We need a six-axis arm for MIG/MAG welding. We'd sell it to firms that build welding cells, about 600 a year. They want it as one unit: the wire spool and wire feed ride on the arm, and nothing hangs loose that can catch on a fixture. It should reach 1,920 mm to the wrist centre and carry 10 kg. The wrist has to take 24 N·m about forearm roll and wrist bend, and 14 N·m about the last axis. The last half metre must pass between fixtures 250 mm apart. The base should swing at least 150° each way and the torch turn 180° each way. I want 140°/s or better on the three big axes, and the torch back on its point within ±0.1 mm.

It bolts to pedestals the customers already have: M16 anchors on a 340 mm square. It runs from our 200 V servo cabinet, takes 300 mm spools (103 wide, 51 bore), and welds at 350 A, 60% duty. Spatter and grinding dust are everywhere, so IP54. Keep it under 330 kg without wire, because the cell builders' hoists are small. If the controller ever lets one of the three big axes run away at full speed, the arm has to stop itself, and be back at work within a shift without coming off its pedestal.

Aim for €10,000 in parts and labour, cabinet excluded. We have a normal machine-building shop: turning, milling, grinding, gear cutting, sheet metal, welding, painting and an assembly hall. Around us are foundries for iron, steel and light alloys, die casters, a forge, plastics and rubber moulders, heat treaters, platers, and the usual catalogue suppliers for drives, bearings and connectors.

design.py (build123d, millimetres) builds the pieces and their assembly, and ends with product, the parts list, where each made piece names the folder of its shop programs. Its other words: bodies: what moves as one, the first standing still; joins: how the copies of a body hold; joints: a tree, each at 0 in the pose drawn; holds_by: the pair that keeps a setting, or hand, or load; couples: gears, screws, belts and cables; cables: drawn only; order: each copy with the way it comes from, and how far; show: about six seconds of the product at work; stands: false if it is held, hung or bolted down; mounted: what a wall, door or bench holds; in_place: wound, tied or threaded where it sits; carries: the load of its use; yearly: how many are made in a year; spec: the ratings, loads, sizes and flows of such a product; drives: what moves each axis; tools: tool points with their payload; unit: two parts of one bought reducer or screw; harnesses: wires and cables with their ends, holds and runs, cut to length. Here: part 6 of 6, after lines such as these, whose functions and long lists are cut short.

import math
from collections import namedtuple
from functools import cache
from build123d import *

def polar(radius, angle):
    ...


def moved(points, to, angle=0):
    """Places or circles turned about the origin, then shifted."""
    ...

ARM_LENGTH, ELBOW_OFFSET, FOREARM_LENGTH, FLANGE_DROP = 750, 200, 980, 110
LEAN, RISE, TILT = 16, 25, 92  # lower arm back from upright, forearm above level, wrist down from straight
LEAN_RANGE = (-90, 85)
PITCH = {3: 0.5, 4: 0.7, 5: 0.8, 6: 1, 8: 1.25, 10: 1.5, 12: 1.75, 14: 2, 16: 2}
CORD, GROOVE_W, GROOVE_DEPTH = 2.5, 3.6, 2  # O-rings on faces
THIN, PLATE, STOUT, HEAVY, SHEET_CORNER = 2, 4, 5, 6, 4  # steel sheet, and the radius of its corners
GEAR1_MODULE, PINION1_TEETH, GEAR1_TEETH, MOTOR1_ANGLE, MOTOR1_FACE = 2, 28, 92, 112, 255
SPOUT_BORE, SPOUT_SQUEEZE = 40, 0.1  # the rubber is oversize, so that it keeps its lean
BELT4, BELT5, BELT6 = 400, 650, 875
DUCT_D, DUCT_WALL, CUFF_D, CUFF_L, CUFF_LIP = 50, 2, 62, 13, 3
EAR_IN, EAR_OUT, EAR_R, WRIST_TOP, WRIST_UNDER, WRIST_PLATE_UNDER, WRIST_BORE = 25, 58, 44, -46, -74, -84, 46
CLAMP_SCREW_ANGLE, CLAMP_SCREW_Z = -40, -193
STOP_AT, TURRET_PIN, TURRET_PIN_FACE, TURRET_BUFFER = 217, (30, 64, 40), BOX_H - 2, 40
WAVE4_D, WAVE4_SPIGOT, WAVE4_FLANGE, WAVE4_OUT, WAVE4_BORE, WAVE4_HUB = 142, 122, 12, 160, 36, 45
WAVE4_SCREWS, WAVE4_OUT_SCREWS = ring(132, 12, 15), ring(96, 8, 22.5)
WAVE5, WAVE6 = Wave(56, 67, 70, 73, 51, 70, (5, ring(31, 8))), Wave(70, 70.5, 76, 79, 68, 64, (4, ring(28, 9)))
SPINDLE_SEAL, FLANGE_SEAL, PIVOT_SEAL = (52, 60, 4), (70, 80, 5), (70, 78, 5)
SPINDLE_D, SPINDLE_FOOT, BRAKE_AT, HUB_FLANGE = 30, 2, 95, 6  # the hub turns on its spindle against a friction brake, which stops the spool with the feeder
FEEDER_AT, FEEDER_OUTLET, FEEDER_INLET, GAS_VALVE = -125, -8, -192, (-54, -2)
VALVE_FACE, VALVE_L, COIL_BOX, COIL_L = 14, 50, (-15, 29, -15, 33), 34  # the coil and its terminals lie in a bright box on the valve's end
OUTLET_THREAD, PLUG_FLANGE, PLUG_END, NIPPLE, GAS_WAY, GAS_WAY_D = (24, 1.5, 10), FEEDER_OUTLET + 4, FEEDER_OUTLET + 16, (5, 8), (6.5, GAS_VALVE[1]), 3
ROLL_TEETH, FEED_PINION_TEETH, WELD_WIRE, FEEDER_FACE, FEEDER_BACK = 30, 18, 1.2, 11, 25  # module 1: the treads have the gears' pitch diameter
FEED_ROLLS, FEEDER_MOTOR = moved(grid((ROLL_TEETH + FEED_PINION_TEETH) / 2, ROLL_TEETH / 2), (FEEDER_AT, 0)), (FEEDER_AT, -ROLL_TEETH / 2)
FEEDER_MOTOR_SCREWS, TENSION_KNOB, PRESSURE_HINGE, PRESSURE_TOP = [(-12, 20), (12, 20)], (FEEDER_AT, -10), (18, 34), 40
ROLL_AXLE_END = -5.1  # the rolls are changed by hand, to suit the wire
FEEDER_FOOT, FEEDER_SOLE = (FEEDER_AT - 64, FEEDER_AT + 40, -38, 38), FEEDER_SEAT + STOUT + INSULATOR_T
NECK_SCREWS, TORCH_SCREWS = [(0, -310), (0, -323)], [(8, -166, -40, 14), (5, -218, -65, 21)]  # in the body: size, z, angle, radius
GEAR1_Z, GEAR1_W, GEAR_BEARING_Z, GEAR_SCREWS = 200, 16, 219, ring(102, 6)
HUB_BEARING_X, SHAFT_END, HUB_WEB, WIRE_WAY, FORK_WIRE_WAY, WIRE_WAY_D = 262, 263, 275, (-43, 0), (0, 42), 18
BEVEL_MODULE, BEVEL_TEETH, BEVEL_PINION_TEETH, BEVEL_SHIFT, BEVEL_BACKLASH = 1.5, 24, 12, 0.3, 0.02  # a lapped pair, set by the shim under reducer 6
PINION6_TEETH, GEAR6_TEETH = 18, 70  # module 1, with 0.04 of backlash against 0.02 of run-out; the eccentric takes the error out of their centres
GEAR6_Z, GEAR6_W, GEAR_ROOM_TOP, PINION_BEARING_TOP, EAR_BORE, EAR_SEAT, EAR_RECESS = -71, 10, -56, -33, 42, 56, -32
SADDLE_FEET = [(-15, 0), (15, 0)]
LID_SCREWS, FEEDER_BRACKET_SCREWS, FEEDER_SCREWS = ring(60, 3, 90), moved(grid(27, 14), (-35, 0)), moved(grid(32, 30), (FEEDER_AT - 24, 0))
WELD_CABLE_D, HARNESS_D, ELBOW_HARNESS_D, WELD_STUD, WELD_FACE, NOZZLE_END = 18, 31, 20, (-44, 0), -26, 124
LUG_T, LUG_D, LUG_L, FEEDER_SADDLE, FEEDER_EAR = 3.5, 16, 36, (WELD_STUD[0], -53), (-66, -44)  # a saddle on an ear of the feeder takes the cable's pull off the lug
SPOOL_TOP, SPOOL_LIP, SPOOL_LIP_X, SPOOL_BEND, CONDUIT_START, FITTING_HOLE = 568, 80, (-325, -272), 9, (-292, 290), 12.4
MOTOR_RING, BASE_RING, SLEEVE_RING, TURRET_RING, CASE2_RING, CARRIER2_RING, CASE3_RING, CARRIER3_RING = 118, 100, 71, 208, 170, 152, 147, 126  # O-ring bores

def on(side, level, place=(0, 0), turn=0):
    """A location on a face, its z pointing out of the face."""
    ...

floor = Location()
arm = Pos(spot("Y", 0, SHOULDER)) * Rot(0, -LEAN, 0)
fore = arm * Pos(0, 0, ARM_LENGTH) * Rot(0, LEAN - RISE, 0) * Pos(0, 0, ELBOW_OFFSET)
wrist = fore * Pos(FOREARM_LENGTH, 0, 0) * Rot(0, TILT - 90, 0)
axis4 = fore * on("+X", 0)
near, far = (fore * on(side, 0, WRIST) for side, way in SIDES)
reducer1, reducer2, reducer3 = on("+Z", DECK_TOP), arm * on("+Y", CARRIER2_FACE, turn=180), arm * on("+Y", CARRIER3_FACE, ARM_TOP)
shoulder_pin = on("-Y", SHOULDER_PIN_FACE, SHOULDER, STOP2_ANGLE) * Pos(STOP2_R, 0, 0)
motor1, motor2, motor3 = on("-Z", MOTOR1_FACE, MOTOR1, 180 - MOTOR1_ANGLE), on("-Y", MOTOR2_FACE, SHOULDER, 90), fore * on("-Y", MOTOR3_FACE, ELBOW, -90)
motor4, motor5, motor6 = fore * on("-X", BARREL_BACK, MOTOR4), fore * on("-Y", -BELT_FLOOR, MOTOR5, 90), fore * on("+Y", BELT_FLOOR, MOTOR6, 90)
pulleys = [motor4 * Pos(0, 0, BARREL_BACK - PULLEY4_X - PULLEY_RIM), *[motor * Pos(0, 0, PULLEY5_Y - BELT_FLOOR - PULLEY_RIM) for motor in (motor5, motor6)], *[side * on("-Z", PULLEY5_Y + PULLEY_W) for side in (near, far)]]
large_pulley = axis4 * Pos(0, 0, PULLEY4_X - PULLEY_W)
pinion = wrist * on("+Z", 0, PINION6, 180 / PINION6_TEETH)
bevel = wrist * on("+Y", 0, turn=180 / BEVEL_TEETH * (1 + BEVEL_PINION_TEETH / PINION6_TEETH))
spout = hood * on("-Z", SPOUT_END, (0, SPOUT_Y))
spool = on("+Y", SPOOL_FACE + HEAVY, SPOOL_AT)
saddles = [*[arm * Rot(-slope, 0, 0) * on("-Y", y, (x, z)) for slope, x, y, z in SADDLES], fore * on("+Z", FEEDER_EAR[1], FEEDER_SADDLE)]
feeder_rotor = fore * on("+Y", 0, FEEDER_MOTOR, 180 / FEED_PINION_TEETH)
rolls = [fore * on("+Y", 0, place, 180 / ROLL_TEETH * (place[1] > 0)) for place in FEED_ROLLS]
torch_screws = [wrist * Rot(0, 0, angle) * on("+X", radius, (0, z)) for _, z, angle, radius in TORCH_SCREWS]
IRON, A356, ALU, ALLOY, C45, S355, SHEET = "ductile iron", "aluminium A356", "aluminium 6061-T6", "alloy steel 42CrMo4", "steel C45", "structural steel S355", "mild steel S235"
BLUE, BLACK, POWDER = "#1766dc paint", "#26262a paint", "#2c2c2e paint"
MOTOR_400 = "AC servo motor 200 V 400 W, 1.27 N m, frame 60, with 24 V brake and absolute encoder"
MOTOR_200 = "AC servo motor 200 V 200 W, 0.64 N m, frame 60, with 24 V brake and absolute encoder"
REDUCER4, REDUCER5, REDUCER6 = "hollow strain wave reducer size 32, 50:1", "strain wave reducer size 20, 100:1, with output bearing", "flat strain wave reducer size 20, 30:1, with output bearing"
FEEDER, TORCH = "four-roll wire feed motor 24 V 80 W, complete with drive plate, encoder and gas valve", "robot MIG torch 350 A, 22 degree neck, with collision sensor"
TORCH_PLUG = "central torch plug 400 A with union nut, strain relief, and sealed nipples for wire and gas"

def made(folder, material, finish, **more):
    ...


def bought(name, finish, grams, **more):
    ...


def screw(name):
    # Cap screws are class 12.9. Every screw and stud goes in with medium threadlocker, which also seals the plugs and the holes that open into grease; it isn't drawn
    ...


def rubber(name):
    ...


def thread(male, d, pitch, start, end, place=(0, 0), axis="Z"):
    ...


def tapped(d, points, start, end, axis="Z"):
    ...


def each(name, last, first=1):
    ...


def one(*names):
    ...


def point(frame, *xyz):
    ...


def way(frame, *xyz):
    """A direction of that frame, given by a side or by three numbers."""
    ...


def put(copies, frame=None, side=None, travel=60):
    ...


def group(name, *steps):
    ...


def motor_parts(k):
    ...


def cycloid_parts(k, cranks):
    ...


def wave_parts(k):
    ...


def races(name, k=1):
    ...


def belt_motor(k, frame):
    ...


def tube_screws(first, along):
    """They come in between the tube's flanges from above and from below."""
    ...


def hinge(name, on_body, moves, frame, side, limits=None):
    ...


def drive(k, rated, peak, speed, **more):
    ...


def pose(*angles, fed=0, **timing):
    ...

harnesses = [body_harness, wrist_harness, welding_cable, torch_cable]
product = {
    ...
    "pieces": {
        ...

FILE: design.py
        "Case 3 ring": rubber(f"ORING {CASE3_RING}x{CORD}"),
        "Case 3 screw": screw("ISO4762 M8x40"),
        "Stop collar": bought("steel spacer sleeve 12.5x20x12", "blackened steel", 18),
        "Stop screw": screw("ISO4762 M12x40"),
        "Cable hood": made("cable_hood", A356, BLUE),
        "Hood screw": screw("ISO4762 M4x20"),
        "Spout grommet": rubber(f"split angled cable grommet {SPOUT_BORE}x{ELBOW_HARNESS_D}"),
        "Elbow lid": made("elbow_lid", SHEET, POWDER),
        "Lid screw": screw("ISO7380 M4x8"),
        "Lid grommet": rubber("split cable grommet 40x18"),
        "Reducer 4 case": bought(REDUCER4, "steel", 1400),
        "Reducer 4 output": bought(REDUCER4, "steel", 1200, threads=tapped(6, WAVE4_OUT_SCREWS, WAVE4_OUT, WAVE4_OUT - 11)),
        "Reducer 4 generator": bought(REDUCER4, "steel", 500),
        "Reducer 4 screw": screw("ISO4762 M5x20"),
        "Hollow shaft": made("hollow_shaft", ALLOY, "steel"),
        "Hollow shaft screw": screw("ISO4762 M6x16"),
        "Forearm dowel": {"bought": "ISO2338 5x12"},
        "Hub bearing inner": bought("ball bearing 61822-2RS, 110x140x16", "steel", 200),
        "Hub bearing outer": bought("ball bearing 61822-2RS, 110x140x16", "steel", 300),
        "Forearm hub": made("forearm_hub", C45, BLUE),
        "Forearm hub screw": screw("ISO4762 M6x25"),
        "Motor 4 stator": bought(MOTOR_400, "aluminium", 950),
        "Motor 4 rotor": bought(MOTOR_400, "steel", 350),
        "Motor 4 brake": bought(MOTOR_400, BLACK, 350),
        "Motor 4 encoder": bought(MOTOR_400, BLACK, 100),
        "Motor 5 stator": bought(MOTOR_200, "aluminium", 600),
        "Motor 5 rotor": bought(MOTOR_200, "steel", 230),
        "Motor 5 brake": bought(MOTOR_200, BLACK, 320),
        "Motor 5 encoder": bought(MOTOR_200, BLACK, 100),
        "Motor 6 stator": bought(MOTOR_200, "aluminium", 600),
        "Motor 6 rotor": bought(MOTOR_200, "steel", 230),
        "Motor 6 brake": bought(MOTOR_200, BLACK, 320),
        "Motor 6 encoder": bought(MOTOR_200, BLACK, 100),
        "Motor plate": made("motor_plate", SHEET, "zinc steel"),
        "Small motor screw": screw("ISO4762 M5x12"),
        "Motor plate screw": screw("ISO4762 M4x12"),
        "Small pulley": made("small_pulley", ALU, "aluminium"),
        "Small pulley screw": screw("ISO4026 M4x8"),
        "Large pulley": made("large_pulley", ALU, "aluminium"),
        "Large pulley screw": screw("ISO4026 M4x6"),
        "Belt 4": rubber(f"toothed belt HTD {BELT4}-5M-9"),
        "Belt 5": rubber(f"toothed belt HTD {BELT5}-5M-9"),
        "Belt 6": rubber(f"toothed belt HTD {BELT6}-5M-9"),
        "Belt cover": made("belt_cover", A356, BLUE),
        "Belt cover screw": screw("ISO4762 M4x20"),
        "Guard tube": made("guard_tube", ALU, "aluminium"),
        "Feeder bracket": made("feeder_bracket", SHEET, POWDER),
        "Feeder bracket screw": screw("ISO4762 M6x16"),
        "Feeder insulator": made("feeder_insulator", "phenolic laminate", "#4a2f22 plastic"),
        "Feeder body": bought(FEEDER, "aluminium", 1350, threads=tapped(8, [WELD_STUD], WELD_FACE, -10) + tapped(6, FEEDER_SCREWS, FEEDER_SOLE, FEEDER_SOLE + 10)
                              + tapped(6, [TENSION_KNOB], 6, -8) + tapped(5, moved(SADDLE_FEET, FEEDER_SADDLE), FEEDER_EAR[1], FEEDER_EAR[1] - 12) + tapped(5, FEED_ROLLS[:2], ROLL_AXLE_END, ROLL_AXLE_END + 10, "Y")
                              + [thread(False, 10, 1, VALVE_FACE, 6, GAS_VALVE, "Y"), thread(True, *OUTLET_THREAD[:2], FEEDER_OUTLET - OUTLET_THREAD[2], FEEDER_OUTLET, axis="X")]),
        "Pressure arm": bought(FEEDER, "aluminium", 150, threads=tapped(5, FEED_ROLLS[2:], ROLL_AXLE_END, ROLL_AXLE_END + 10, "Y")),
        "Feed roll": bought("geared feed roll 30, V-groove for 1.2 wire", "steel", 50),
        "Roll cap": bought("knurled thumb screw M5x8", "steel", 8, threads=[thread(True, 5, PITCH[5], 0, -8)]),
        "Tension knob": bought(FEEDER, "black plastic", 20, threads=[thread(True, 6, 1, 8, -6)]),
        "Tension spring": bought(FEEDER, "blackened steel", 2),
        "Feeder motor flange": bought(FEEDER, "black plastic", 40, material="PA6-GF30", threads=tapped(5, FEEDER_MOTOR_SCREWS, 0, 8)),
        "Feeder motor": bought(FEEDER, "light grey paint", 1400),
        "Feeder rotor": bought(FEEDER, "black plastic", 260),
        "Feed pinion": bought(FEEDER, "steel", 8),
        "Feeder motor screw": screw("ISO4762 M5x16"),
        "Gas valve": bought(FEEDER, "aluminium", 250, threads=[thread(True, 10, 1, 0, -6)]),
        "Torch plug": bought(TORCH_PLUG, "brass", 40),
        "Torch plug nut": bought(TORCH_PLUG, "black plastic", 12, threads=[thread(False, *OUTLET_THREAD[:2], FEEDER_OUTLET - OUTLET_THREAD[2] + 2, PLUG_FLANGE)]),
        "Strain relief": bought(TORCH_PLUG, "black plastic", 20),
        "Sensor socket": bought("M8 panel socket, 3 poles, IP67", "nickel", 8, threads=[thread(True, 8, 1, 0, -STOUT - 5)]),
        "Sensor socket nut": bought("locknut M8x1", "nickel", 1.5, threads=[thread(False, 8, 1, 0, 3)]),
        "Air coupling": bought("self-closing bulkhead air coupling with push-in elbow 6 mm", "nickel", 40, threads=[thread(True, 12, 1.5, 0, -STOUT - 7)]),
        "Air coupling nut": bought("locknut M12x1.5", "nickel", 6, threads=[thread(False, 12, 1.5, -STOUT, -STOUT - 5)]),
        "Insulating bush": bought("insulating shoulder bush M6, 10x7 with a 16x2 collar", "black plastic", 1, material="PA6-GF30"),
        "Feeder washer": {"bought": "ISO7089 M6"},
        "Feeder screw": screw("ISO4762 M6x20"),
        "Welding lug": bought("tinned copper crimp lug 50 mm2, M8", "tin", 35),
        "Welding stud washer": bought("conical spring washer DIN 6796, 8.4x18x2, drawn pressed flat", "blackened steel", 3),
        "Welding stud": screw("ISO4762 M8x20"),
        "Wire bush": rubber("split cable bush 18x12x36"),
        "Forearm tube": made("forearm_tube", A356, BLUE),
        "Tube screw": screw("ISO4762 M6x20"),
        "Access plate": made("access_plate", SHEET, "dark grey paint"),
        "Access plate screw": screw("ISO7380 M4x10"),
        "Access gasket": made("access_gasket", "rubber NBR", "black rubber"),
        "Torch duct": made("torch_duct", "aluminium 6063-T6", "aluminium"),
        "Duct cuff": rubber(f"pipe sealing cuff {DUCT_D}x{CUFF_D}x{CUFF_L}"),
        "Lead comb": made("lead_comb", "rubber EPDM", "black rubber"),
        "Fork": made("fork", A356, BLUE),
        "Cable guard": made("cable_guard", SHEET, POWDER),
        "Cable guard screw": screw("ISO7380 M4x8"),
        "Near cheek cover": made("near_cheek_cover", A356, BLUE),
        "Far cheek cover": made("far_cheek_cover", A356, BLUE),
        "Cheek cover screw": screw("ISO4762 M4x20"),
        "Reducer 5 case": bought(REDUCER5, "steel", 330),
        "Reducer 5 output": bought(REDUCER5, "steel", 370, threads=tapped(*WAVE5.screws, WAVE5.out, WAVE5.generator - 1)),
        "Reducer 5 generator": bought(REDUCER5, "steel", 130),
        "Reducer 6 case": bought(REDUCER6, "steel", 300),
        "Reducer 6 output": bought(REDUCER6, "steel", 200, threads=tapped(*WAVE6.screws, WAVE6.out, WAVE6.generator - 1)),
        "Reducer 6 generator": bought(REDUCER6, "steel", 70),
        "Pulley key": bought("parallel key DIN 6885 A, 5x5x10", "steel", 2),
        "Bevel shim": made("bevel_shim", "steel DC01", "steel"),
        "Input cover": made("input_cover", C45, "blackened steel"),
        "Input bearing inner": {"bought": "BEARING 6802"},
        "Input bearing outer": {"bought": "BEARING 6802"},
        "Tail bearing inner": {"bought": "BEARING 688"},
        "Tail bearing outer": {"bought": "BEARING 688"},
        "Reducer 5 screw": screw("ISO4762 M3x25"),
        "Wrist reducer screw": screw("ISO4762 M3x20"),
        "Wrist body": made("wrist_body", A356, BLUE),
        "Wrist grease plug": screw("ISO4026 M6x8"),
        "Wrist vent screw": screw("ISO4762 M5x10"),
        "Wrist hub screw": screw("ISO4762 M5x35"),
        "Pivot seal": rubber("radial lip seal %dx%dx%d" % PIVOT_SEAL),
        "Trunnion": made("trunnion", ALLOY, "steel"),
        "Trunnion screw": screw("ISO4762 M3x16"),
        "Pivot bearing inner": bought("ball bearing 61812-2RS C3, 60x78x10", "steel", 42),
        "Pivot bearing outer": bought("ball bearing 61812-2RS C3, 60x78x10", "steel", 63),
        "Ear cap": bought("sealing cap 42x4, painted", BLUE, 9, material="rubber NBR"),
        "Bevel stub": made("bevel_stub", ALLOY, "steel"),
        "Bevel stub screw": screw("ISO4762 M4x10"),
        "Bevel gear": bought("case-hardened bevel gear of a lapped pair, module 1.5, 24 teeth", "steel", 35),
        "Bevel gear pin": {"bought": "ISO2338 4x28"},
        "Bevel pinion": bought("case-hardened bevel gear of a lapped pair, module 1.5, 12 teeth", "steel", 20),
        "Bevel pinion pin": {"bought": "ISO2338 3x14"},
        "Pinion shaft": made("pinion_shaft", ALLOY, "steel"),
        "Pinion spacer": made("pinion_spacer", "free-cutting steel 11SMnPb30", "steel"),
        "Pinion bearing inner": bought("angular contact ball bearing 7901A5 of a matched pair, 25 degrees, 12x24x6", "steel", 4),
        "Pinion bearing outer": bought("angular contact ball bearing 7901A5 of a matched pair, 25 degrees, 12x24x6", "steel", 7),
        "Wave spring": bought("wave spring washer for bearings, 19.8x23.8x0.3, 2.4 high when free, 39 N at 1.5", "blackened steel", 0.3, material="spring steel", flexible=True),
        "Keeper washer": bought("large washer DIN 9021, 4.3x12x1", "steel", 0.8),
        "Keeper screw": screw("ISO7380 M4x8"),
        "Spindle seal": rubber("radial lip seal %dx%dx%d" % SPINDLE_SEAL),
        "Wrist plate": made("wrist_plate", ALU, "aluminium"),
        "Wrist plate screw": screw("ISO4762 M4x12"),
        "Wrist dowel": {"bought": "ISO2338 4x12"},
        "Mesh eccentric": made("mesh_eccentric", C45, "steel"),
        "Flange bearing inner": bought("crossed roller bearing RA6008, 60x76x8", "steel", 36),
        "Flange bearing outer": bought("crossed roller bearing RA6008, 60x76x8", "steel", 54),
        "Bearing retainer": made("bearing_retainer", C45, "nickel"),
        "Retainer screw": screw("ISO4762 M3x10"),
        "Flange seal": rubber("radial lip seal %dx%dx%d" % FLANGE_SEAL),
        "Spindle gear": made("spindle_gear", ALLOY, "steel"),
        "Tool flange": made("tool_flange", C45, "nickel"),
        "Spindle screw": screw("ISO4762 M3x20"),
        "Tool dowel": {"bought": "ISO2338 4x10"},
        "Torch bracket": made("torch_bracket", A356, "aluminium"),
        "Torch bracket screw": screw("ISO4762 M4x20"),
        "Torch clamp": made("torch_clamp", ALU, "aluminium"),
        "Torch clamp screw": screw("ISO4762 M5x30"),
        "Torch dowel": {"bought": "ISO2338 3x12"},
        "Pinch screw": screw("ISO4762 M6x25"),
        "Torch set screw": bought("set screw with dog point ISO 4028, M8x16", "blackened steel", 4, threads=[thread(True, 8, PITCH[8], 0, -12)]),
        "Cable grip": bought(TORCH, "black plastic", 40),
        "Torch body": bought(TORCH, "copper", 300, threads=[{"male": False, "d": d, "pitch": PITCH[d], "from": [*polar(radius, angle), z], "to": [*polar(3, angle), z]} for d, z, angle, radius in TORCH_SCREWS]),
        "Cable lock screw": screw("ISO4026 M8x10"),
        "Liner screw": screw("ISO4026 M5x10"),
        "Torch bush": bought(TORCH, "black plastic", 15),
        "Collision sensor": bought(TORCH, "aluminium", 320),
        "Sensor boot": bought(TORCH, "black plastic", 60),
        "Neck holder": bought(TORCH, "copper", 190, threads=[thread(False, 5, PITCH[5], -24, -12, p, "Y") for p in NECK_SCREWS]),
        "Neck screw": screw("ISO4762 M5x10"),
        "Torch neck": bought(TORCH, "black plastic", 130),
        "Neck collar": bought(TORCH, "chrome", 18),
        "Nozzle insulator": bought(TORCH, "black plastic", 7),
        "Contact tip": bought(TORCH, "copper", 40),
        "Gas nozzle": bought(TORCH, "copper", 70),
        "Outer spacer": made("outer_spacer", "free-cutting steel 11SMnPb30", "steel"),
    },
    "bodies": {
        "base": ["Base-1", "Floor plate-1", *each("Floor plate screw", 6), "Connector plate-1", *each("Connector plate screw", 8), "Power socket-1",
            "Power socket insert-1", "Signal socket-1", "Signal socket insert-1", *each("Socket screw", 8), "Welding socket-1", "Welding socket nut-1", "Feeder socket-1",
            "Feeder socket insert-1", "Feeder socket nut-1", *each("Gas fitting", 2), *each("Gas fitting nut", 2), *each("Earth screw", 2), "Earth nut-1", *each("Earth washer", 2), "Battery hatch-1",
            "Hatch gasket-1", *each("Hatch screw", 4), *each("Board spacer", 4), "Battery board-1", *each("Board screw", 4), "Cable sleeve-1", *each("Sleeve screw", 4),
            "Turret stop pin-1", "Turret buffer-1", "Stop pin washer-1", "Stop pin screw-1", "Outlet plug-1", "Sleeve ring-1", "Tie bridge-1", *each("Bridge screw", 2), "Base ring-1", "Reducer 1 carrier-1", *each("Reducer 1 disc", 2),
            *each("Reducer 1 crank", 3), *each("Carrier 1 screw", 9)],
        "turret": ["Tie bridge-2", *each("Bridge screw", 4, 3), "Reducer 1 case-1", *each("Case 1 screw", 14), "Gear bearing outer-1", "Sleeve seal-1", "Turret ring-1",
            "Turret-1", "Stop block-1", *each("Stop block screw", 2), "Motor 1 stator-1", "Motor 1 brake-1", "Motor 1 encoder-1", "Motor 2 stator-1", "Motor 2 brake-1",
            "Motor 2 encoder-1", "Reducer 2 case-1", "Input seal-1", *each("Motor ring", 2), *each("Large motor screw", 8), "Case 2 ring-1", *each("Case 2 screw", 16),
            "Shoulder stop pin-1", "Shoulder buffer-1", *each("Shoulder pin screw", 2), "Tower flange-1", "Tower tube-1", *each("Tower screw", 4), "Tower grommet-1",
            "Side plate-1", *each("Side plate screw", 8), "Harness gland-1", "Harness gland nut-1", "Welding gland-1", "Welding gland nut-1", "Deck cover-1",
            *each("Deck cover screw", 5), *each("Eye bolt", 3), "Blanking screw-1", "Spool arm-1", *each("Spool arm screw", 4), "Spool spindle-1", "Spool hub screw-1",
            "Conduit fitting-1", "Conduit fitting nut-1", *each("Grease plug", 3)],
        "spool": ["Spool hub-1", "Wire spool-1", "Spool nut-1"],
        "lower arm": ["Tie bridge-3", *each("Bridge screw", 6, 5), "Reducer 2 carrier-1", *each("Reducer 2 disc", 2), *each("Reducer 2 crank", 3), "Reducer 3 carrier-1",
            *each("Reducer 3 disc", 2), *each("Reducer 3 crank", 2), "Lower arm-1", "Carrier 2 ring-1", "Carrier 3 ring-1", *each("Carrier 2 screw", 12),
            *each("Carrier 3 screw", 6), *each("Grease plug", 6, 4), *each("Saddle", 2), *each("Saddle screw", 4), "Arm stop pin-1", "Arm buffer-1", "Earth screw-3", "Earth washer-3"],
        "elbow": ["Tie bridge-4", *each("Bridge screw", 8, 7), "Motor 3 stator-1", "Motor 3 brake-1", "Motor 3 encoder-1", "Reducer 3 case-1", "Input seal-2",
            "Motor ring-3", *each("Large motor screw", 12, 9), "Elbow housing-1", "Case 3 ring-1", *each("Case 3 screw", 16), *each("Stop collar", 2),
            *each("Stop screw", 2), "Torch plug-1", "Torch plug nut-1", "Strain relief-1", "Sensor socket-1", "Sensor socket nut-1", "Air coupling-1", "Air coupling nut-1", "Cable hood-1",
            *each("Hood screw", 6), "Spout grommet-1", "Elbow lid-1", *each("Lid screw", 3), "Lid grommet-1", "Reducer 4 case-1", *each("Reducer 4 screw", 12),
            "Hub bearing outer-1", "Motor 4 stator-1", "Motor 4 brake-1", "Motor 4 encoder-1", "Motor plate-1", *each("Small motor screw", 4),
            *each("Motor plate screw", 4), "Belt 4-1", "Belt cover-1", *each("Belt cover screw", 6), "Guard tube-1", "Feeder bracket-1", *each("Feeder bracket screw", 4),
            "Feeder insulator-1", "Feeder body-1", "Pressure arm-1", "Tension knob-1", "Tension spring-1", "Feeder motor flange-1", "Feeder motor-1", *each("Feeder motor screw", 2), *each("Roll cap", 4), "Gas valve-1",
            *each("Insulating bush", 4), *each("Feeder washer", 4), *each("Feeder screw", 4), "Welding lug-1", "Welding stud washer-1", "Welding stud-1", "Saddle-3", *each("Saddle screw", 6, 5)],
        "feeder rotor": ["Feeder rotor-1", "Feed pinion-1"],
        **{f"roll {k}": [f"Feed roll-{k}"] for k in range(1, 5)},
        "centre gear": ["Reducer 1 input-1", "Centre gear-1", *each("Centre gear screw", 6), "Gear bearing inner-1"],
        "rotor 1": ["Motor 1 rotor-1", "Turret pinion-1", "Pinion washer-1", "Pinion screw-1"],
        "rotor 2": ["Motor 2 rotor-1", "Reducer 2 input-1", "Input gear screw-1"],
        "rotor 3": ["Motor 3 rotor-1", "Reducer 3 input-1", "Input gear screw-2"],
        "forearm": ["Reducer 4 output-1", "Hollow shaft-1", *each("Hollow shaft screw", 8), *each("Forearm dowel", 3), "Hub bearing inner-1", "Forearm hub-1", *each("Forearm hub screw", 8),
            "Motor 5 stator-1", "Motor 5 brake-1", "Motor 5 encoder-1", "Motor 6 stator-1", "Motor 6 brake-1", "Motor 6 encoder-1", *each("Motor plate", 3, 2),
            *each("Small motor screw", 12, 5), *each("Motor plate screw", 12, 5), "Belt 5-1", "Belt 6-1", *each("Wire bush", 2), "Forearm tube-1",
            "Torch duct-1", *each("Duct cuff", 2), *each("Lead comb", 2), *each("Access gasket", 2),
            *each("Tube screw", 16), *each("Access plate", 2), *each("Access plate screw", 8), "Fork-1", "Near cheek cover-1", "Far cheek cover-1",
            *each("Cheek cover screw", 22), "Reducer 5 case-1", "Reducer 6 case-1", *each("Reducer 5 screw", 12), *each("Wrist reducer screw", 12), "Pivot seal-1", "Pivot bearing outer-1",
            "Bevel shim-1", *each("Input cover", 2), *each("Input bearing outer", 2), "Cable guard-1", *each("Cable guard screw", 4)],
        "wave 4": ["Reducer 4 generator-1", "Large pulley-1", *each("Large pulley screw", 2)],
        "rotor 4": ["Motor 4 rotor-1", "Small pulley-1", "Small pulley screw-1"],
        "rotor 5": ["Motor 5 rotor-1", "Small pulley-2", "Small pulley screw-2"],
        "rotor 6": ["Motor 6 rotor-1", "Small pulley-3", "Small pulley screw-3"],
        "wave 5": ["Small pulley-4", "Small pulley screw-4", "Reducer 5 generator-1", "Pulley key-1", "Input bearing inner-1", "Tail bearing inner-1"],
        "wave 6": ["Small pulley-5", "Small pulley screw-5", "Reducer 6 generator-1", "Pulley key-2", "Input bearing inner-2", "Tail bearing inner-2"],
        "wrist": ["Reducer 5 output-1", "Wrist body-1", *each("Wrist grease plug", 2), "Tail bearing outer-1", *each("Wrist hub screw", 8), "Trunnion-1", *each("Trunnion screw", 5), "Pivot bearing inner-1",
            "Ear cap-1", "Wrist vent screw-1", "Wave spring-1", *each("Pinion bearing outer", 2), "Outer spacer-1", *each("Keeper washer", 2), *each("Keeper screw", 2), "Spindle seal-1", "Wrist plate-1",
            *each("Wrist plate screw", 4), "Wrist dowel-1", "Mesh eccentric-1", "Flange bearing outer-1", "Bearing retainer-1", *each("Retainer screw", 6), "Flange seal-1"],
        "bevel": ["Reducer 6 output-1", "Bevel stub-1", *each("Bevel stub screw", 9), "Bevel gear-1", "Bevel gear pin-1", "Tail bearing outer-2"],
        "pinion": ["Bevel pinion-1", "Bevel pinion pin-1", "Pinion shaft-1", "Pinion spacer-1", *each("Pinion bearing inner", 2)],
        "flange": ["Flange bearing inner-1", "Spindle gear-1", "Tool flange-1", *each("Spindle screw", 6), "Tool dowel-1", "Torch bracket-1",
            *each("Torch bracket screw", 6), "Torch clamp-1", *each("Torch clamp screw", 2), *each("Torch dowel", 3), "Pinch screw-1", "Torch set screw-1",
            "Cable grip-1", "Torch body-1", "Cable lock screw-1", "Liner screw-1", "Torch bush-1", *each("Neck screw", 2),
            "Collision sensor-1", "Sensor boot-1", "Neck holder-1", "Torch neck-1", "Neck collar-1", "Nozzle insulator-1", "Contact tip-1", "Gas nozzle-1"],
    },
    # Lip seals, rubber bushes and the bought input gear's bearing seat are drawn at their nominal size, without their interference
    # The guard tube also gets retaining compound, and covers, lids, the tower, the wrist plate and its retainer get liquid gasket; neither is listed
    # Each ball bearing is pressed on its shaft and slides into its housing. The input bearings are sealed.
    "joins": [[a, b, "press"] for a, b in (
        one("Gear bearing inner", "Reducer 1 input"), one("Sleeve seal", "Turret"), one("Input seal", "Turret"),
        ("Input seal-2", "Elbow housing-1"), one("Hub bearing inner", "Forearm hub"), one("Guard tube", "Belt cover"),
        one("Pivot seal", "Fork"), one("Pivot bearing inner", "Trunnion"), one("Flange bearing inner", "Spindle gear"), one("Ear cap", "Wrist body"),
        one("Spindle seal", "Wrist body"), one("Flange seal", "Bearing retainer"), one("Tool dowel", "Tool flange"),
        one("Bevel gear pin", "Bevel stub"), one("Bevel gear pin", "Bevel gear"),
        one("Bevel pinion", "Pinion shaft"), one("Bevel pinion pin", "Pinion shaft"), one("Bevel pinion pin", "Bevel pinion"),
        one("Wire bush", "Forearm hub"), ("Wire bush-2", "Fork-1"), one("Tower grommet", "Tower tube"), one("Spout grommet", "Cable hood"), one("Wrist dowel", "Wrist body"),
        one("Turret buffer", "Turret stop pin"), one("Shoulder buffer", "Shoulder stop pin"), one("Arm stop pin", "Lower arm"), one("Arm buffer", "Arm stop pin"),
        *[(collar, "Torch duct-1") for collar in each("Duct cuff", 2) + each("Lead comb", 2)], *zip(each("Duct cuff", 2), one("Forearm hub", "Fork")),
        *zip(each("Forearm dowel", 3), one("Hollow shaft", "Forearm hub", "Fork")), *zip(each("Torch dowel", 3), one("Torch bracket", "Torch bracket", "Torch clamp")),
        *[pair for k in (1, 2) for pair in ((f"Pinion bearing inner-{k}", "Pinion shaft-1"),
                                            (f"Input bearing inner-{k}", f"Reducer {k + 4} generator-1"), (f"Tail bearing inner-{k}", f"Reducer {k + 4} generator-1"))])]
    + [[*one("Tower tube", "Tower flange"), "weld"], [*one("Torch clamp", "Torch bush"), "clamp"]],
    # Ranges are the controller's, from the pose as drawn. About 2 degrees beyond them axes 1, 2 and 3 have buffered stops at both ends.
    "joints": [
        hinge("axis 1", "base", "turret", reducer1, "+Z", [-167, 167]),
        hinge("axis 2", "turret", "lower arm", reducer2, "-Z", [limit - LEAN for limit in LEAN_RANGE]),
        hinge("axis 3", "lower arm", "elbow", reducer3, "-Z", [-80 - RISE + LEAN, 150 - RISE + LEAN]),
        hinge("axis 4", "elbow", "forearm", axis4 * Pos(0, 0, HUB_BEARING_X), "+Z", [-190, 190]),
        hinge("axis 5", "forearm", "wrist", wrist, "+Y", [-105 - TILT, 130 - TILT]),
        hinge("axis 6", "wrist", "flange", wrist * Pos(0, 0, WRIST_PLATE_UNDER), "+Z", [-210, 210]),
        hinge("centre gear", "turret", "centre gear", on("+Z", GEAR1_Z), "+Z"),
        hinge("rotor 1", "turret", "rotor 1", motor1, "-Z"),
        hinge("rotor 2", "turret", "rotor 2", motor2, "+Z"),
        hinge("rotor 3", "elbow", "rotor 3", motor3, "+Z"),
        hinge("wave 4", "elbow", "wave 4", large_pulley, "+Z"),
        hinge("rotor 4", "elbow", "rotor 4", motor4, "-Z"),
        hinge("wave 5", "forearm", "wave 5", pulleys[3], "+Z"),
        hinge("rotor 5", "forearm", "rotor 5", motor5, "-Z"),
        hinge("pinion", "wrist", "pinion", pinion * Pos(0, 0, GEAR_ROOM_TOP), "+Z"),
        hinge("bevel", "wrist", "bevel", bevel * Pos(0, 0, WAVE6.out), "+Z"),
        hinge("wave 6", "forearm", "wave 6", pulleys[4], "-Z"),
        hinge("rotor 6", "forearm", "rotor 6", motor6, "+Z"),
        hinge("wire feed", "elbow", "feeder rotor", feeder_rotor * Pos(0, 0, FEEDER_BACK + 12), "-Z"),
        *[hinge(f"roll {k}", "elbow", f"roll {k}", roll, "-Z") for k, roll in enumerate(rolls, 1)],
        {**hinge("spool", "turret", "spool", spool * Pos(0, 0, BRAKE_AT / 2), "+Z"), "holds_by": one("Spool spindle", "Spool hub")},
    ],
    "couples": [
        {"follows": "centre gear", "drive": "axis 1", "ratio": -36.75, "between": one("Reducer 1 input", "Reducer 1 carrier"), "unit": True},
        {"follows": "rotor 1", "drive": "centre gear", "ratio": -GEAR1_TEETH / PINION1_TEETH, "between": one("Turret pinion", "Centre gear")},
        {"follows": "rotor 2", "drive": "axis 2", "ratio": 121, "between": one("Reducer 2 input", "Reducer 2 carrier"), "unit": True},
        {"follows": "rotor 3", "drive": "axis 3", "ratio": -121, "between": one("Reducer 3 input", "Reducer 3 carrier"), "unit": True},
        {"follows": "wave 4", "drive": "axis 4", "ratio": 50, "between": one("Reducer 4 generator", "Reducer 4 output"), "unit": True},
        {"follows": "rotor 4", "drive": "wave 4", "between": one("Small pulley", "Large pulley"), "belt": "Belt 4-1"},
        {"follows": "wave 5", "drive": "axis 5", "ratio": 100, "between": one("Reducer 5 generator", "Reducer 5 output"), "unit": True},
        {"follows": "rotor 5", "drive": "wave 5", "between": ["Small pulley-2", "Small pulley-4"], "belt": "Belt 5-1"},
        {"follows": "pinion", "drive": "axis 6", "ratio": -GEAR6_TEETH / PINION6_TEETH, "between": one("Pinion shaft", "Spindle gear")},
        {"follows": "bevel", "drive": "pinion", "ratio": BEVEL_PINION_TEETH / BEVEL_TEETH, "between": one("Bevel gear", "Bevel pinion")},
        # Reducer 6 sits in the fork, so its output turns by the bevel's angle plus that of axis 5; the couple names only the first
        {"follows": "wave 6", "drive": "bevel", "ratio": 30, "between": one("Reducer 6 generator", "Reducer 6 output"), "unit": True},
        {"follows": "rotor 6", "drive": "wave 6", "between": ["Small pulley-3", "Small pulley-5"], "belt": "Belt 6-1"},
        *[{"follows": f"roll {k}", "drive": "wire feed", "ratio": -FEED_PINION_TEETH / ROLL_TEETH, "between": [f"Feed roll-{k}", "Feed pinion-1"]} for k in (1, 2)],
        *[{"follows": f"roll {5 - k}", "drive": f"roll {k}", "ratio": -1, "between": [f"Feed roll-{5 - k}", f"Feed roll-{k}"]} for k in (1, 2)],
    ],
    # The reducers set the ratings of axes 1 to 3 and 5, the motor that of axis 4, and the bevel gears that of axis 6.
    # Reducer 5 also bears the wrist's weight and the bevel gear's torque: 33 N m with both allowed loads. Stretched out, the controller holds axis 2 to 9 rad/s2, which keeps the tilt on reducer 1 under 2,450 N m.
    "drives": [drive(1, 980, 2450, 159), drive(2, 1225, 3062, 159), drive(3, 412, 1029, 169), drive(4, 70, 210, 280), drive(5, 40, 82, 240), drive(6, 15, 30, 483, **{"with": "axis 5"}),
               {"joint": "wire feed", "by": one("Feeder motor", "Feeder rotor"), "rated": 1.6, "peak": 4, "speed": 1900}],  # 18 m of wire a minute
    "tools": [{"on": "Tool flange-1", "at": point(wrist, 0, 0, -FLANGE_DROP), "payload_kg": 10}],
    # Supply, all from the controller's cabinet and the welding source, through the sockets in the base:
    #   servo drives 1 to 6, 3 x 200 V: 14.4, 14.4, 6, 2.6, 1.5 and 1.5 A; power socket, six pins a motor, to each motor's power plug
    #   only the phases of motors 1 and 2 have 16 A contacts in the power socket, the others 10 A or 4 A, and earth goes to its frame; the socket has one rating here
    #   brake outputs 1 to 6, 24 V: 0.8 A (axes 1 to 3) and 0.3 A; same socket and plugs. The cabinet's stop circuit cuts drives and brake outputs
    #   encoder ports 1 to 6, 5 V 0.15 A and RS-485: signal socket, one screened cable to each encoder plug; each screen has a pin of its own in every plug, and is earthed in the cabinet
    #   encoder memory, 3.6 V 0.1 mA each: battery board in the base, one pair inside each encoder's cable
    #   feeder output 24 V 3.5 A, its encoder 5 V, gas valve 24 V 0.2 A: feeder socket to the feeder motor's plug and the valve's coil
    #   collision sensor input 24 V: feeder socket, sensor socket in the feeder bracket, a pair in the torch cable, the sensor's plug
    #   welding current, 350 A at 60% duty: welding socket, welding cable, feeder, torch plug, torch cable. Shielding gas: gas fitting, hose, valve, torch plug, torch cable. Air: fitting, hose, coupling
    "harnesses": harnesses,
    # The Bowden conduit that guides the welding wire from the spool to the feeder is 1,800 long, and its slack stands in a loop behind the turret.
    # Its ends are 1,420 apart at most, with the lower arm level.
    "cables": [{"d": 13, "finish": "#f07a6c plastic", "through": [
        ["turret", [*CONDUIT_START, SPOOL_TOP + 12], [0, 0, 1]], ["turret", [-435, 315, 700], [-0.9, 0.3, 0.2]], ["lower arm", [-795, 450, 700], [-0.95, 0.2, 0.1]],
        ["lower arm", [-980, 390, 850], [-0.15, -0.5, 0.85]], ["lower arm", [-730, 190, 1150], [0.75, -0.5, 0.5]], ["elbow", point(fore, FEEDER_INLET, 0, 0), way(fore, "+X")]]}],
    # Side plate, glands and hood come threaded on the harness, and the lug crimped on its cable; they are listed at the step at which they are screwed down
    "order": [
        group("reducer 1", put(cycloid_parts(1, 3) + one("Reducer 1 input")), put("Centre gear", floor, "+Z"), put(each("Centre gear screw", 6), floor, "+Z"), put(races("Gear bearing"), floor, "+Z")),
        group("turret", put("Turret"), put(one("Sleeve seal", "Turret ring", "Stop block"), floor, "-Z", 90), put("@reducer 1", floor, "-Z", 80),
              put(each("Case 1 screw", 14) + each("Stop block screw", 2), floor, "-Z"), put("Tie bridge-2", floor, "+Z"), put(each("Bridge screw", 4, 3), floor, "+Z")),
        group("motor 1", put(motor_parts(1)), put("Turret pinion", motor1, "+Z"), put("Pinion washer", motor1, "+Z"), put("Pinion screw", motor1, "+Z")),
        group("motor 2", put(motor_parts(2)), put("Reducer 2 input", motor2, "+Z"), put("Input gear screw-1", motor2, "+Z", 70)),
        group("motor 3", put(motor_parts(3)), put("Reducer 3 input", motor3, "+Z"), put("Input gear screw-2", motor3, "+Z", 70)),
        belt_motor(4, motor4), belt_motor(5, motor5), belt_motor(6, motor6),

        group("lower arm", put("Lower arm"), put(one("Carrier 2 ring", "Carrier 3 ring", "Arm stop pin"), arm, "+Y"), put("Arm buffer", arm, "+Y"), put(["Tie bridge-3", "Earth washer-3"] + each("Grease plug", 6, 4), arm, "-Y", 100),
              put(each("Bridge screw", 6, 5) + ["Earth screw-3"], arm, "-Y", 100)),
        group("tower", put("Tower flange"), put("Tower tube", floor, "+Z")),
        group("turret stop", put("Turret stop pin"), put("Turret buffer", floor, "+Z")),
        group("shoulder stop", put("Shoulder stop pin"), put("Shoulder buffer", shoulder_pin, "+Z")),
        group("duct", put("Torch duct"), put("Lead comb", fore, "-X", 70), put("Lead comb-2", fore, "+X", 100), put("Duct cuff", fore, "-X"), put("Duct cuff-2", fore, "+X")),
        group("feeder bracket", put("Feeder bracket"), put(one("Sensor socket", "Air coupling"), fore, "+Z"), put(one("Sensor socket nut", "Air coupling nut"), fore, "-Z")),
        group("reducer 4", put(wave_parts(4)), put("Hollow shaft", fore, "+X"), put(each("Hollow shaft screw", 8), fore, "+X"), put("Forearm dowel", fore, "+X"), put("Large pulley", fore, "-X"),
              put("Large pulley screw-1", axis4, "+X"), put("Large pulley screw-2", axis4, "+Y")),
        group("forearm hub", put("Forearm hub"), put(races("Hub bearing"), fore, "-X"), put("Forearm dowel-2", fore, "+X")),
        group("belt cover", put("Belt cover"), put("Guard tube", fore, "-X", 90)),
        group("elbow", put("Elbow housing"), put("Case 3 ring", fore, "-Y"), put(cycloid_parts(3, 2), fore, "-Y"), put(each("Case 3 screw", 16) + each("Stop collar", 2), fore, "-Y"), put(each("Stop screw", 2), fore, "-Y"),
              put(["Input seal-2", "Motor ring-3"], fore, "+Y", 90), put("@motor 3", fore, "+Y", 170), put(each("Large motor screw", 12, 9), fore, "+Y", 170),
              put("@reducer 4", fore, "-X", 200), put(each("Reducer 4 screw", 12), fore, "-X"), put("@forearm hub", fore, "+X"), put(each("Forearm hub screw", 8), fore, "+X"),
              put("@motor 4", fore, "-X", 160), put(each("Motor plate screw", 4), fore, "-X"), {"put": ["Belt 4-1"], "in_place": "wound"},
              put("@belt cover", fore, "-X", 80), put(each("Belt cover screw", 6), fore, "-X")),
        group("pinion", put("Pinion shaft"), put(races("Pinion bearing"), wrist, "+Z"), put(one("Pinion spacer", "Outer spacer"), wrist, "+Z"), put(races("Pinion bearing", 2), wrist, "+Z"),
              put("Wave spring", wrist, "+Z"), put("Bevel pinion", wrist, "+Z"), put("Bevel pinion pin", pinion, "+X")),
        group("reducer 5", put(wave_parts(5)), put(races("Tail bearing"), near, "-Z"), put(races("Input bearing"), near, "+Z"), put("Pulley key", near, "+X", 10)),
        group("reducer 6", put(wave_parts(6)), put(races("Tail bearing", 2), far, "-Z"), put(races("Input bearing", 2), far, "+Z"), put("Pulley key-2", far, "+X", 10),
              put("Bevel stub", bevel, "-Z"), put(each("Bevel stub screw", 9), bevel, "-Z"), put("Bevel gear", bevel, "-Z"), put("Bevel gear pin", bevel, "+X")),
        group("spindle", put("Wrist plate"), put(races("Flange bearing"), wrist, "-Z"), put("Bearing retainer", wrist, "-Z"), put(each("Retainer screw", 6) + one("Flange seal"), wrist, "-Z"),
              put("Spindle gear", wrist, "+Z"), put("Tool flange", wrist, "-Z"), put(each("Spindle screw", 6) + one("Tool dowel"), wrist, "-Z")),
        group("fork", put("Fork"), put(["Wire bush-2", "Forearm dowel-3"], fore, "-X"), put("Cable guard", fore, "-Z", 120), put(each("Cable guard screw", 4), fore, "-Z", 120),
              put("Wrist body", fore, "+X", 140), put("Pivot seal", fore, "-Y"), put("@reducer 5", fore, "-Y"), put("Input cover", fore, "-Y"),
              put(each("Reducer 5 screw", 12) + ["Small pulley-4"], fore, "-Y"), put(each("Wrist hub screw", 8), fore, "+Y", 180),
              put("Trunnion", fore, "+Y"), put(each("Trunnion screw", 5), fore, "+Y"), put(races("Pivot bearing"), fore, "+Y"),
              put("@pinion", wrist, "-Z", 70), put(each("Keeper washer", 2) + one("Wrist dowel", "Mesh eccentric"), wrist, "-Z"), put(each("Keeper screw", 2), wrist, "-Z"),
              put("Bevel shim", fore, "+Y"), put("@reducer 6", fore, "+Y"), put("Input cover-2", fore, "+Y"),
              put(each("Wrist reducer screw", 12) + ["Small pulley-5"], fore, "+Y"), put(each("Small pulley screw", 5, 4), fore, "+X"), put("Ear cap", fore, "-Y", 20),
              put("Spindle seal", wrist, "-Z"), put("@spindle", wrist, "-Z"), put(each("Wrist plate screw", 4), wrist, "-Z"), put(each("Wrist grease plug", 2), wrist, "+X"), put("Wrist vent screw", wrist, "+Z")),
        group("connector plate", put("Connector plate"), put(one("Power socket", "Power socket insert"), floor, "-X"), put(one("Signal socket", "Signal socket insert"), floor, "-X"),
              put(one("Feeder socket", "Feeder socket insert"), floor, "-X"), put(each("Socket screw", 8) + one("Welding socket") + each("Gas fitting", 2), floor, "-X"),
              put(one("Welding socket nut", "Feeder socket nut", "Earth washer") + each("Gas fitting nut", 2), floor, "+X"), put("Earth screw", floor, "+X"), put("Earth nut", floor, "-X")),
        group("battery hatch", put("Battery hatch"), put(one("Hatch gasket") + each("Board spacer", 4), floor, "+X"), put("Battery board", floor, "+X"), put(each("Board screw", 4), floor, "+X")),
        group("side plate", put("Side plate"), put(one("Harness gland", "Welding gland"), floor, "-Y"), put(one("Harness gland nut", "Welding gland nut"), floor, "+Y")),
        group("spool arm", put("Spool arm"), put(one("Spool spindle", "Spool hub"), floor, "+Y"), put("Spool hub screw", floor, "-Y"), put("Conduit fitting", floor, "+Z"), put("Conduit fitting nut", floor, "-Z")),
        put("Base"), put("Base ring", floor, "+Z"), put("Outlet plug", floor, "+Y"), put("@turret", floor, "+Z", 80),
        {"put": ["@turret stop"], "path": [[0, 0, TURRET_PIN[2] + 3], [-70, 0, 0]]}, put("Stop pin washer", floor, "+Z", 20), put("Stop pin screw", floor, "+Z"),
        put(each("Carrier 1 screw", 9) + one("Tie bridge", "Sleeve ring") + ["Earth washer-2"], floor, "-Z"), put("Cable sleeve", floor, "-Z", 250), put(each("Sleeve screw", 4) + each("Bridge screw", 2) + ["Earth screw-2"], floor, "-Z"),
        put("@tower", floor, "+Z"), put(each("Tower screw", 4), floor, "+Z"),
        put(one("Motor ring") + each("Eye bolt", 2) + each("Grease plug", 2), floor, "+Z"), put("@motor 1", floor, "+Z", 120), put(each("Large motor screw", 4), floor, "+Z", 200),
        put(one("Case 2 ring", "Blanking screw"), floor, "-Y"), put(cycloid_parts(2, 3), floor, "-Y"), put(each("Case 2 screw", 16), floor, "-Y"),
        put(["Input seal-1", "Motor ring-2", "Grease plug-3"], floor, "+Y"), put("@motor 2", floor, "+Y", 120), put(each("Large motor screw", 8, 5), floor, "+Y", 200),
        put("@shoulder stop", shoulder_pin, "+X"), put(each("Shoulder pin screw", 2), shoulder_pin, "+X"), put("@lower arm", arm, "-Y"), put(each("Carrier 2 screw", 12), arm, "-Y"),
        put("@elbow", arm, "+Y"), put(each("Carrier 3 screw", 6), arm, "-Y"),
        *[group(f"roll pair {k}", put(f"Feed roll-{k}"), put(f"Feed roll-{5 - k}", fore, "+Z")) for k in (1, 2)],
        group("feeder", put(one("Feeder body", "Pressure arm", "Feeder motor flange", "Feeder motor", "Feeder rotor", "Feed pinion", "Tension knob", "Tension spring", "Gas valve")),
              put(each("Feeder motor screw", 2), fore, "-Y"), put("@roll pair 1", fore, "-Y"), put("@roll pair 2", fore, "-Y"), put(each("Roll cap", 4), fore, "-Y"),
              put("Welding lug", fore, "-Z", 80), put("Welding stud washer", fore, "-Z", 80), put("Welding stud", fore, "-Z", 90)),
        put("@feeder bracket", fore, "+Z"), put(each("Feeder bracket screw", 4) + ["Tie bridge-4"], fore, "+Z"), put(each("Bridge screw", 8, 7), fore, "+Z"),
        put("Feeder insulator", fore, "+Z"), put("@feeder", fore, "+Z"), put(each("Insulating bush", 4), fore, "-Z"), put(each("Feeder washer", 4), fore, "-Z"), put(each("Feeder screw", 4), fore, "-Z"),
        put("Tower grommet", floor, "+Z", 25), put("Wire bush", fore, "+X", 40),
        put(one("Torch plug", "Torch plug nut", "Strain relief"), fore, "+X", 20), put("@duct", fore, "+X"), put("Forearm tube", fore, "+X", 220), *tube_screws(1, 1), put("@fork", fore, "+X"), *tube_screws(9, -1),
        put("@side plate", floor, "-Y"), put("Elbow lid", fore, "+Y"), put("Lid grommet", fore, "+Y"),
        put(each("Side plate screw", 8), floor, "-Y"), put(each("Lid screw", 3), fore, "+Y"),
        *[step for k, saddle in enumerate(saddles, 1) for step in (put(f"Saddle-{k}", saddle, "+Z"), put(each("Saddle screw", 2 * k, 2 * k - 1), saddle, "+Z"))],
        put("@connector plate", floor, "-X"), put(each("Connector plate screw", 8), floor, "-X"), put("@battery hatch", floor, "-X"), put(each("Hatch screw", 4), floor, "-X"),
        put("@motor 5", fore, "-Y", 130), put(each("Motor plate screw", 8, 5), fore, "-Y"), put("@motor 6", fore, "+Y", 130), put(each("Motor plate screw", 12, 9), fore, "+Y"),
        {"put": one("Belt 5", "Belt 6"), "in_place": "wound"},
        put("Cable hood", fore, "-Y"), put("Spout grommet", spout, "+Z", 20), put(each("Hood screw", 6), fore, "-Y", 80),
        put("Access gasket", fore, "-Y"), put(["Near cheek cover-1", "Access plate-1"], fore, "-Y"), put(each("Cheek cover screw", 11) + each("Access plate screw", 4), fore, "-Y"),
        put("Access gasket-2", fore, "+Y"), put(["Far cheek cover-1", "Access plate-2"], fore, "+Y"), put(each("Cheek cover screw", 22, 12) + each("Access plate screw", 8, 5), fore, "+Y"),
        put("Deck cover", floor, "+Z"), put(each("Deck cover screw", 5) + ["Eye bolt-3"], floor, "+Z"), put("Floor plate", floor, "-Z"), put(each("Floor plate screw", 6), floor, "-Z"),
        put("@spool arm", floor, "+Y"), put(each("Spool arm screw", 4), floor, "+Y"), put("Wire spool", floor, "+Y", 130), put("Spool nut", floor, "+Y"),
        put("Torch bracket", wrist, "-Z"), put(each("Torch bracket screw", 6) + each("Torch dowel", 2), wrist, "-Z", 90),
        group("torch", put(one("Torch body", "Torch bush", "Collision sensor", "Sensor boot", "Neck holder", "Torch neck", "Neck collar", "Nozzle insulator", "Contact tip", "Gas nozzle", "Cable grip")),
              put("Cable lock screw", torch_screws[0], "+Z"), put("Liner screw", torch_screws[1], "+Z"), put(each("Neck screw", 2), wrist, "-Y")),
        put("Torch clamp", wrist, "-Z"), put(each("Torch clamp screw", 2) + ["Torch dowel-3"], wrist, "-Z"), put("@torch", wrist, "-Z", 90),
        put("Torch set screw", wrist * Rot(0, 0, CLAMP_SCREW_ANGLE), "+X"), put("Pinch screw", wrist, "-X"),
    ],
    "show": [
        pose(-33, -39, -11, 49, 2, 110, seconds=1.1), pose(-34, -41, -16, 50, -4, 110, seconds=0.3),
        pose(-39, 3, -59, 61, -45, 55, fed=1, seconds=0.8, steady=True), pose(-10, 30, -78, 20, -81, 15, fed=2, seconds=0.8, steady=True), pose(10, 30, -78, -20, -81, -15, fed=3, seconds=0.8, steady=True),
        pose(39, 3, -59, -61, -45, -55, fed=4, seconds=0.8, steady=True), pose(34, -41, -16, -50, -4, -110, fed=5, seconds=0.8, steady=True),
        pose(33, -39, -11, -49, 2, -110, fed=5, seconds=0.3), pose(0, 0, 0, 0, 0, 0, fed=5, seconds=1.1),
    ],
    "spec": {"grams": 288000 + 10000, "ip": 54, "volts": 200, "loads": [{"joint": f"axis {k}", "newton_metres": allowed} for k, allowed in ((4, 24), (5, 24), (6, 14))]},
    "carries": [{"on": ["Tool flange-1"], "newtons": 100}],
    "stands": False,
    "mounted": ["Base-1"],
}
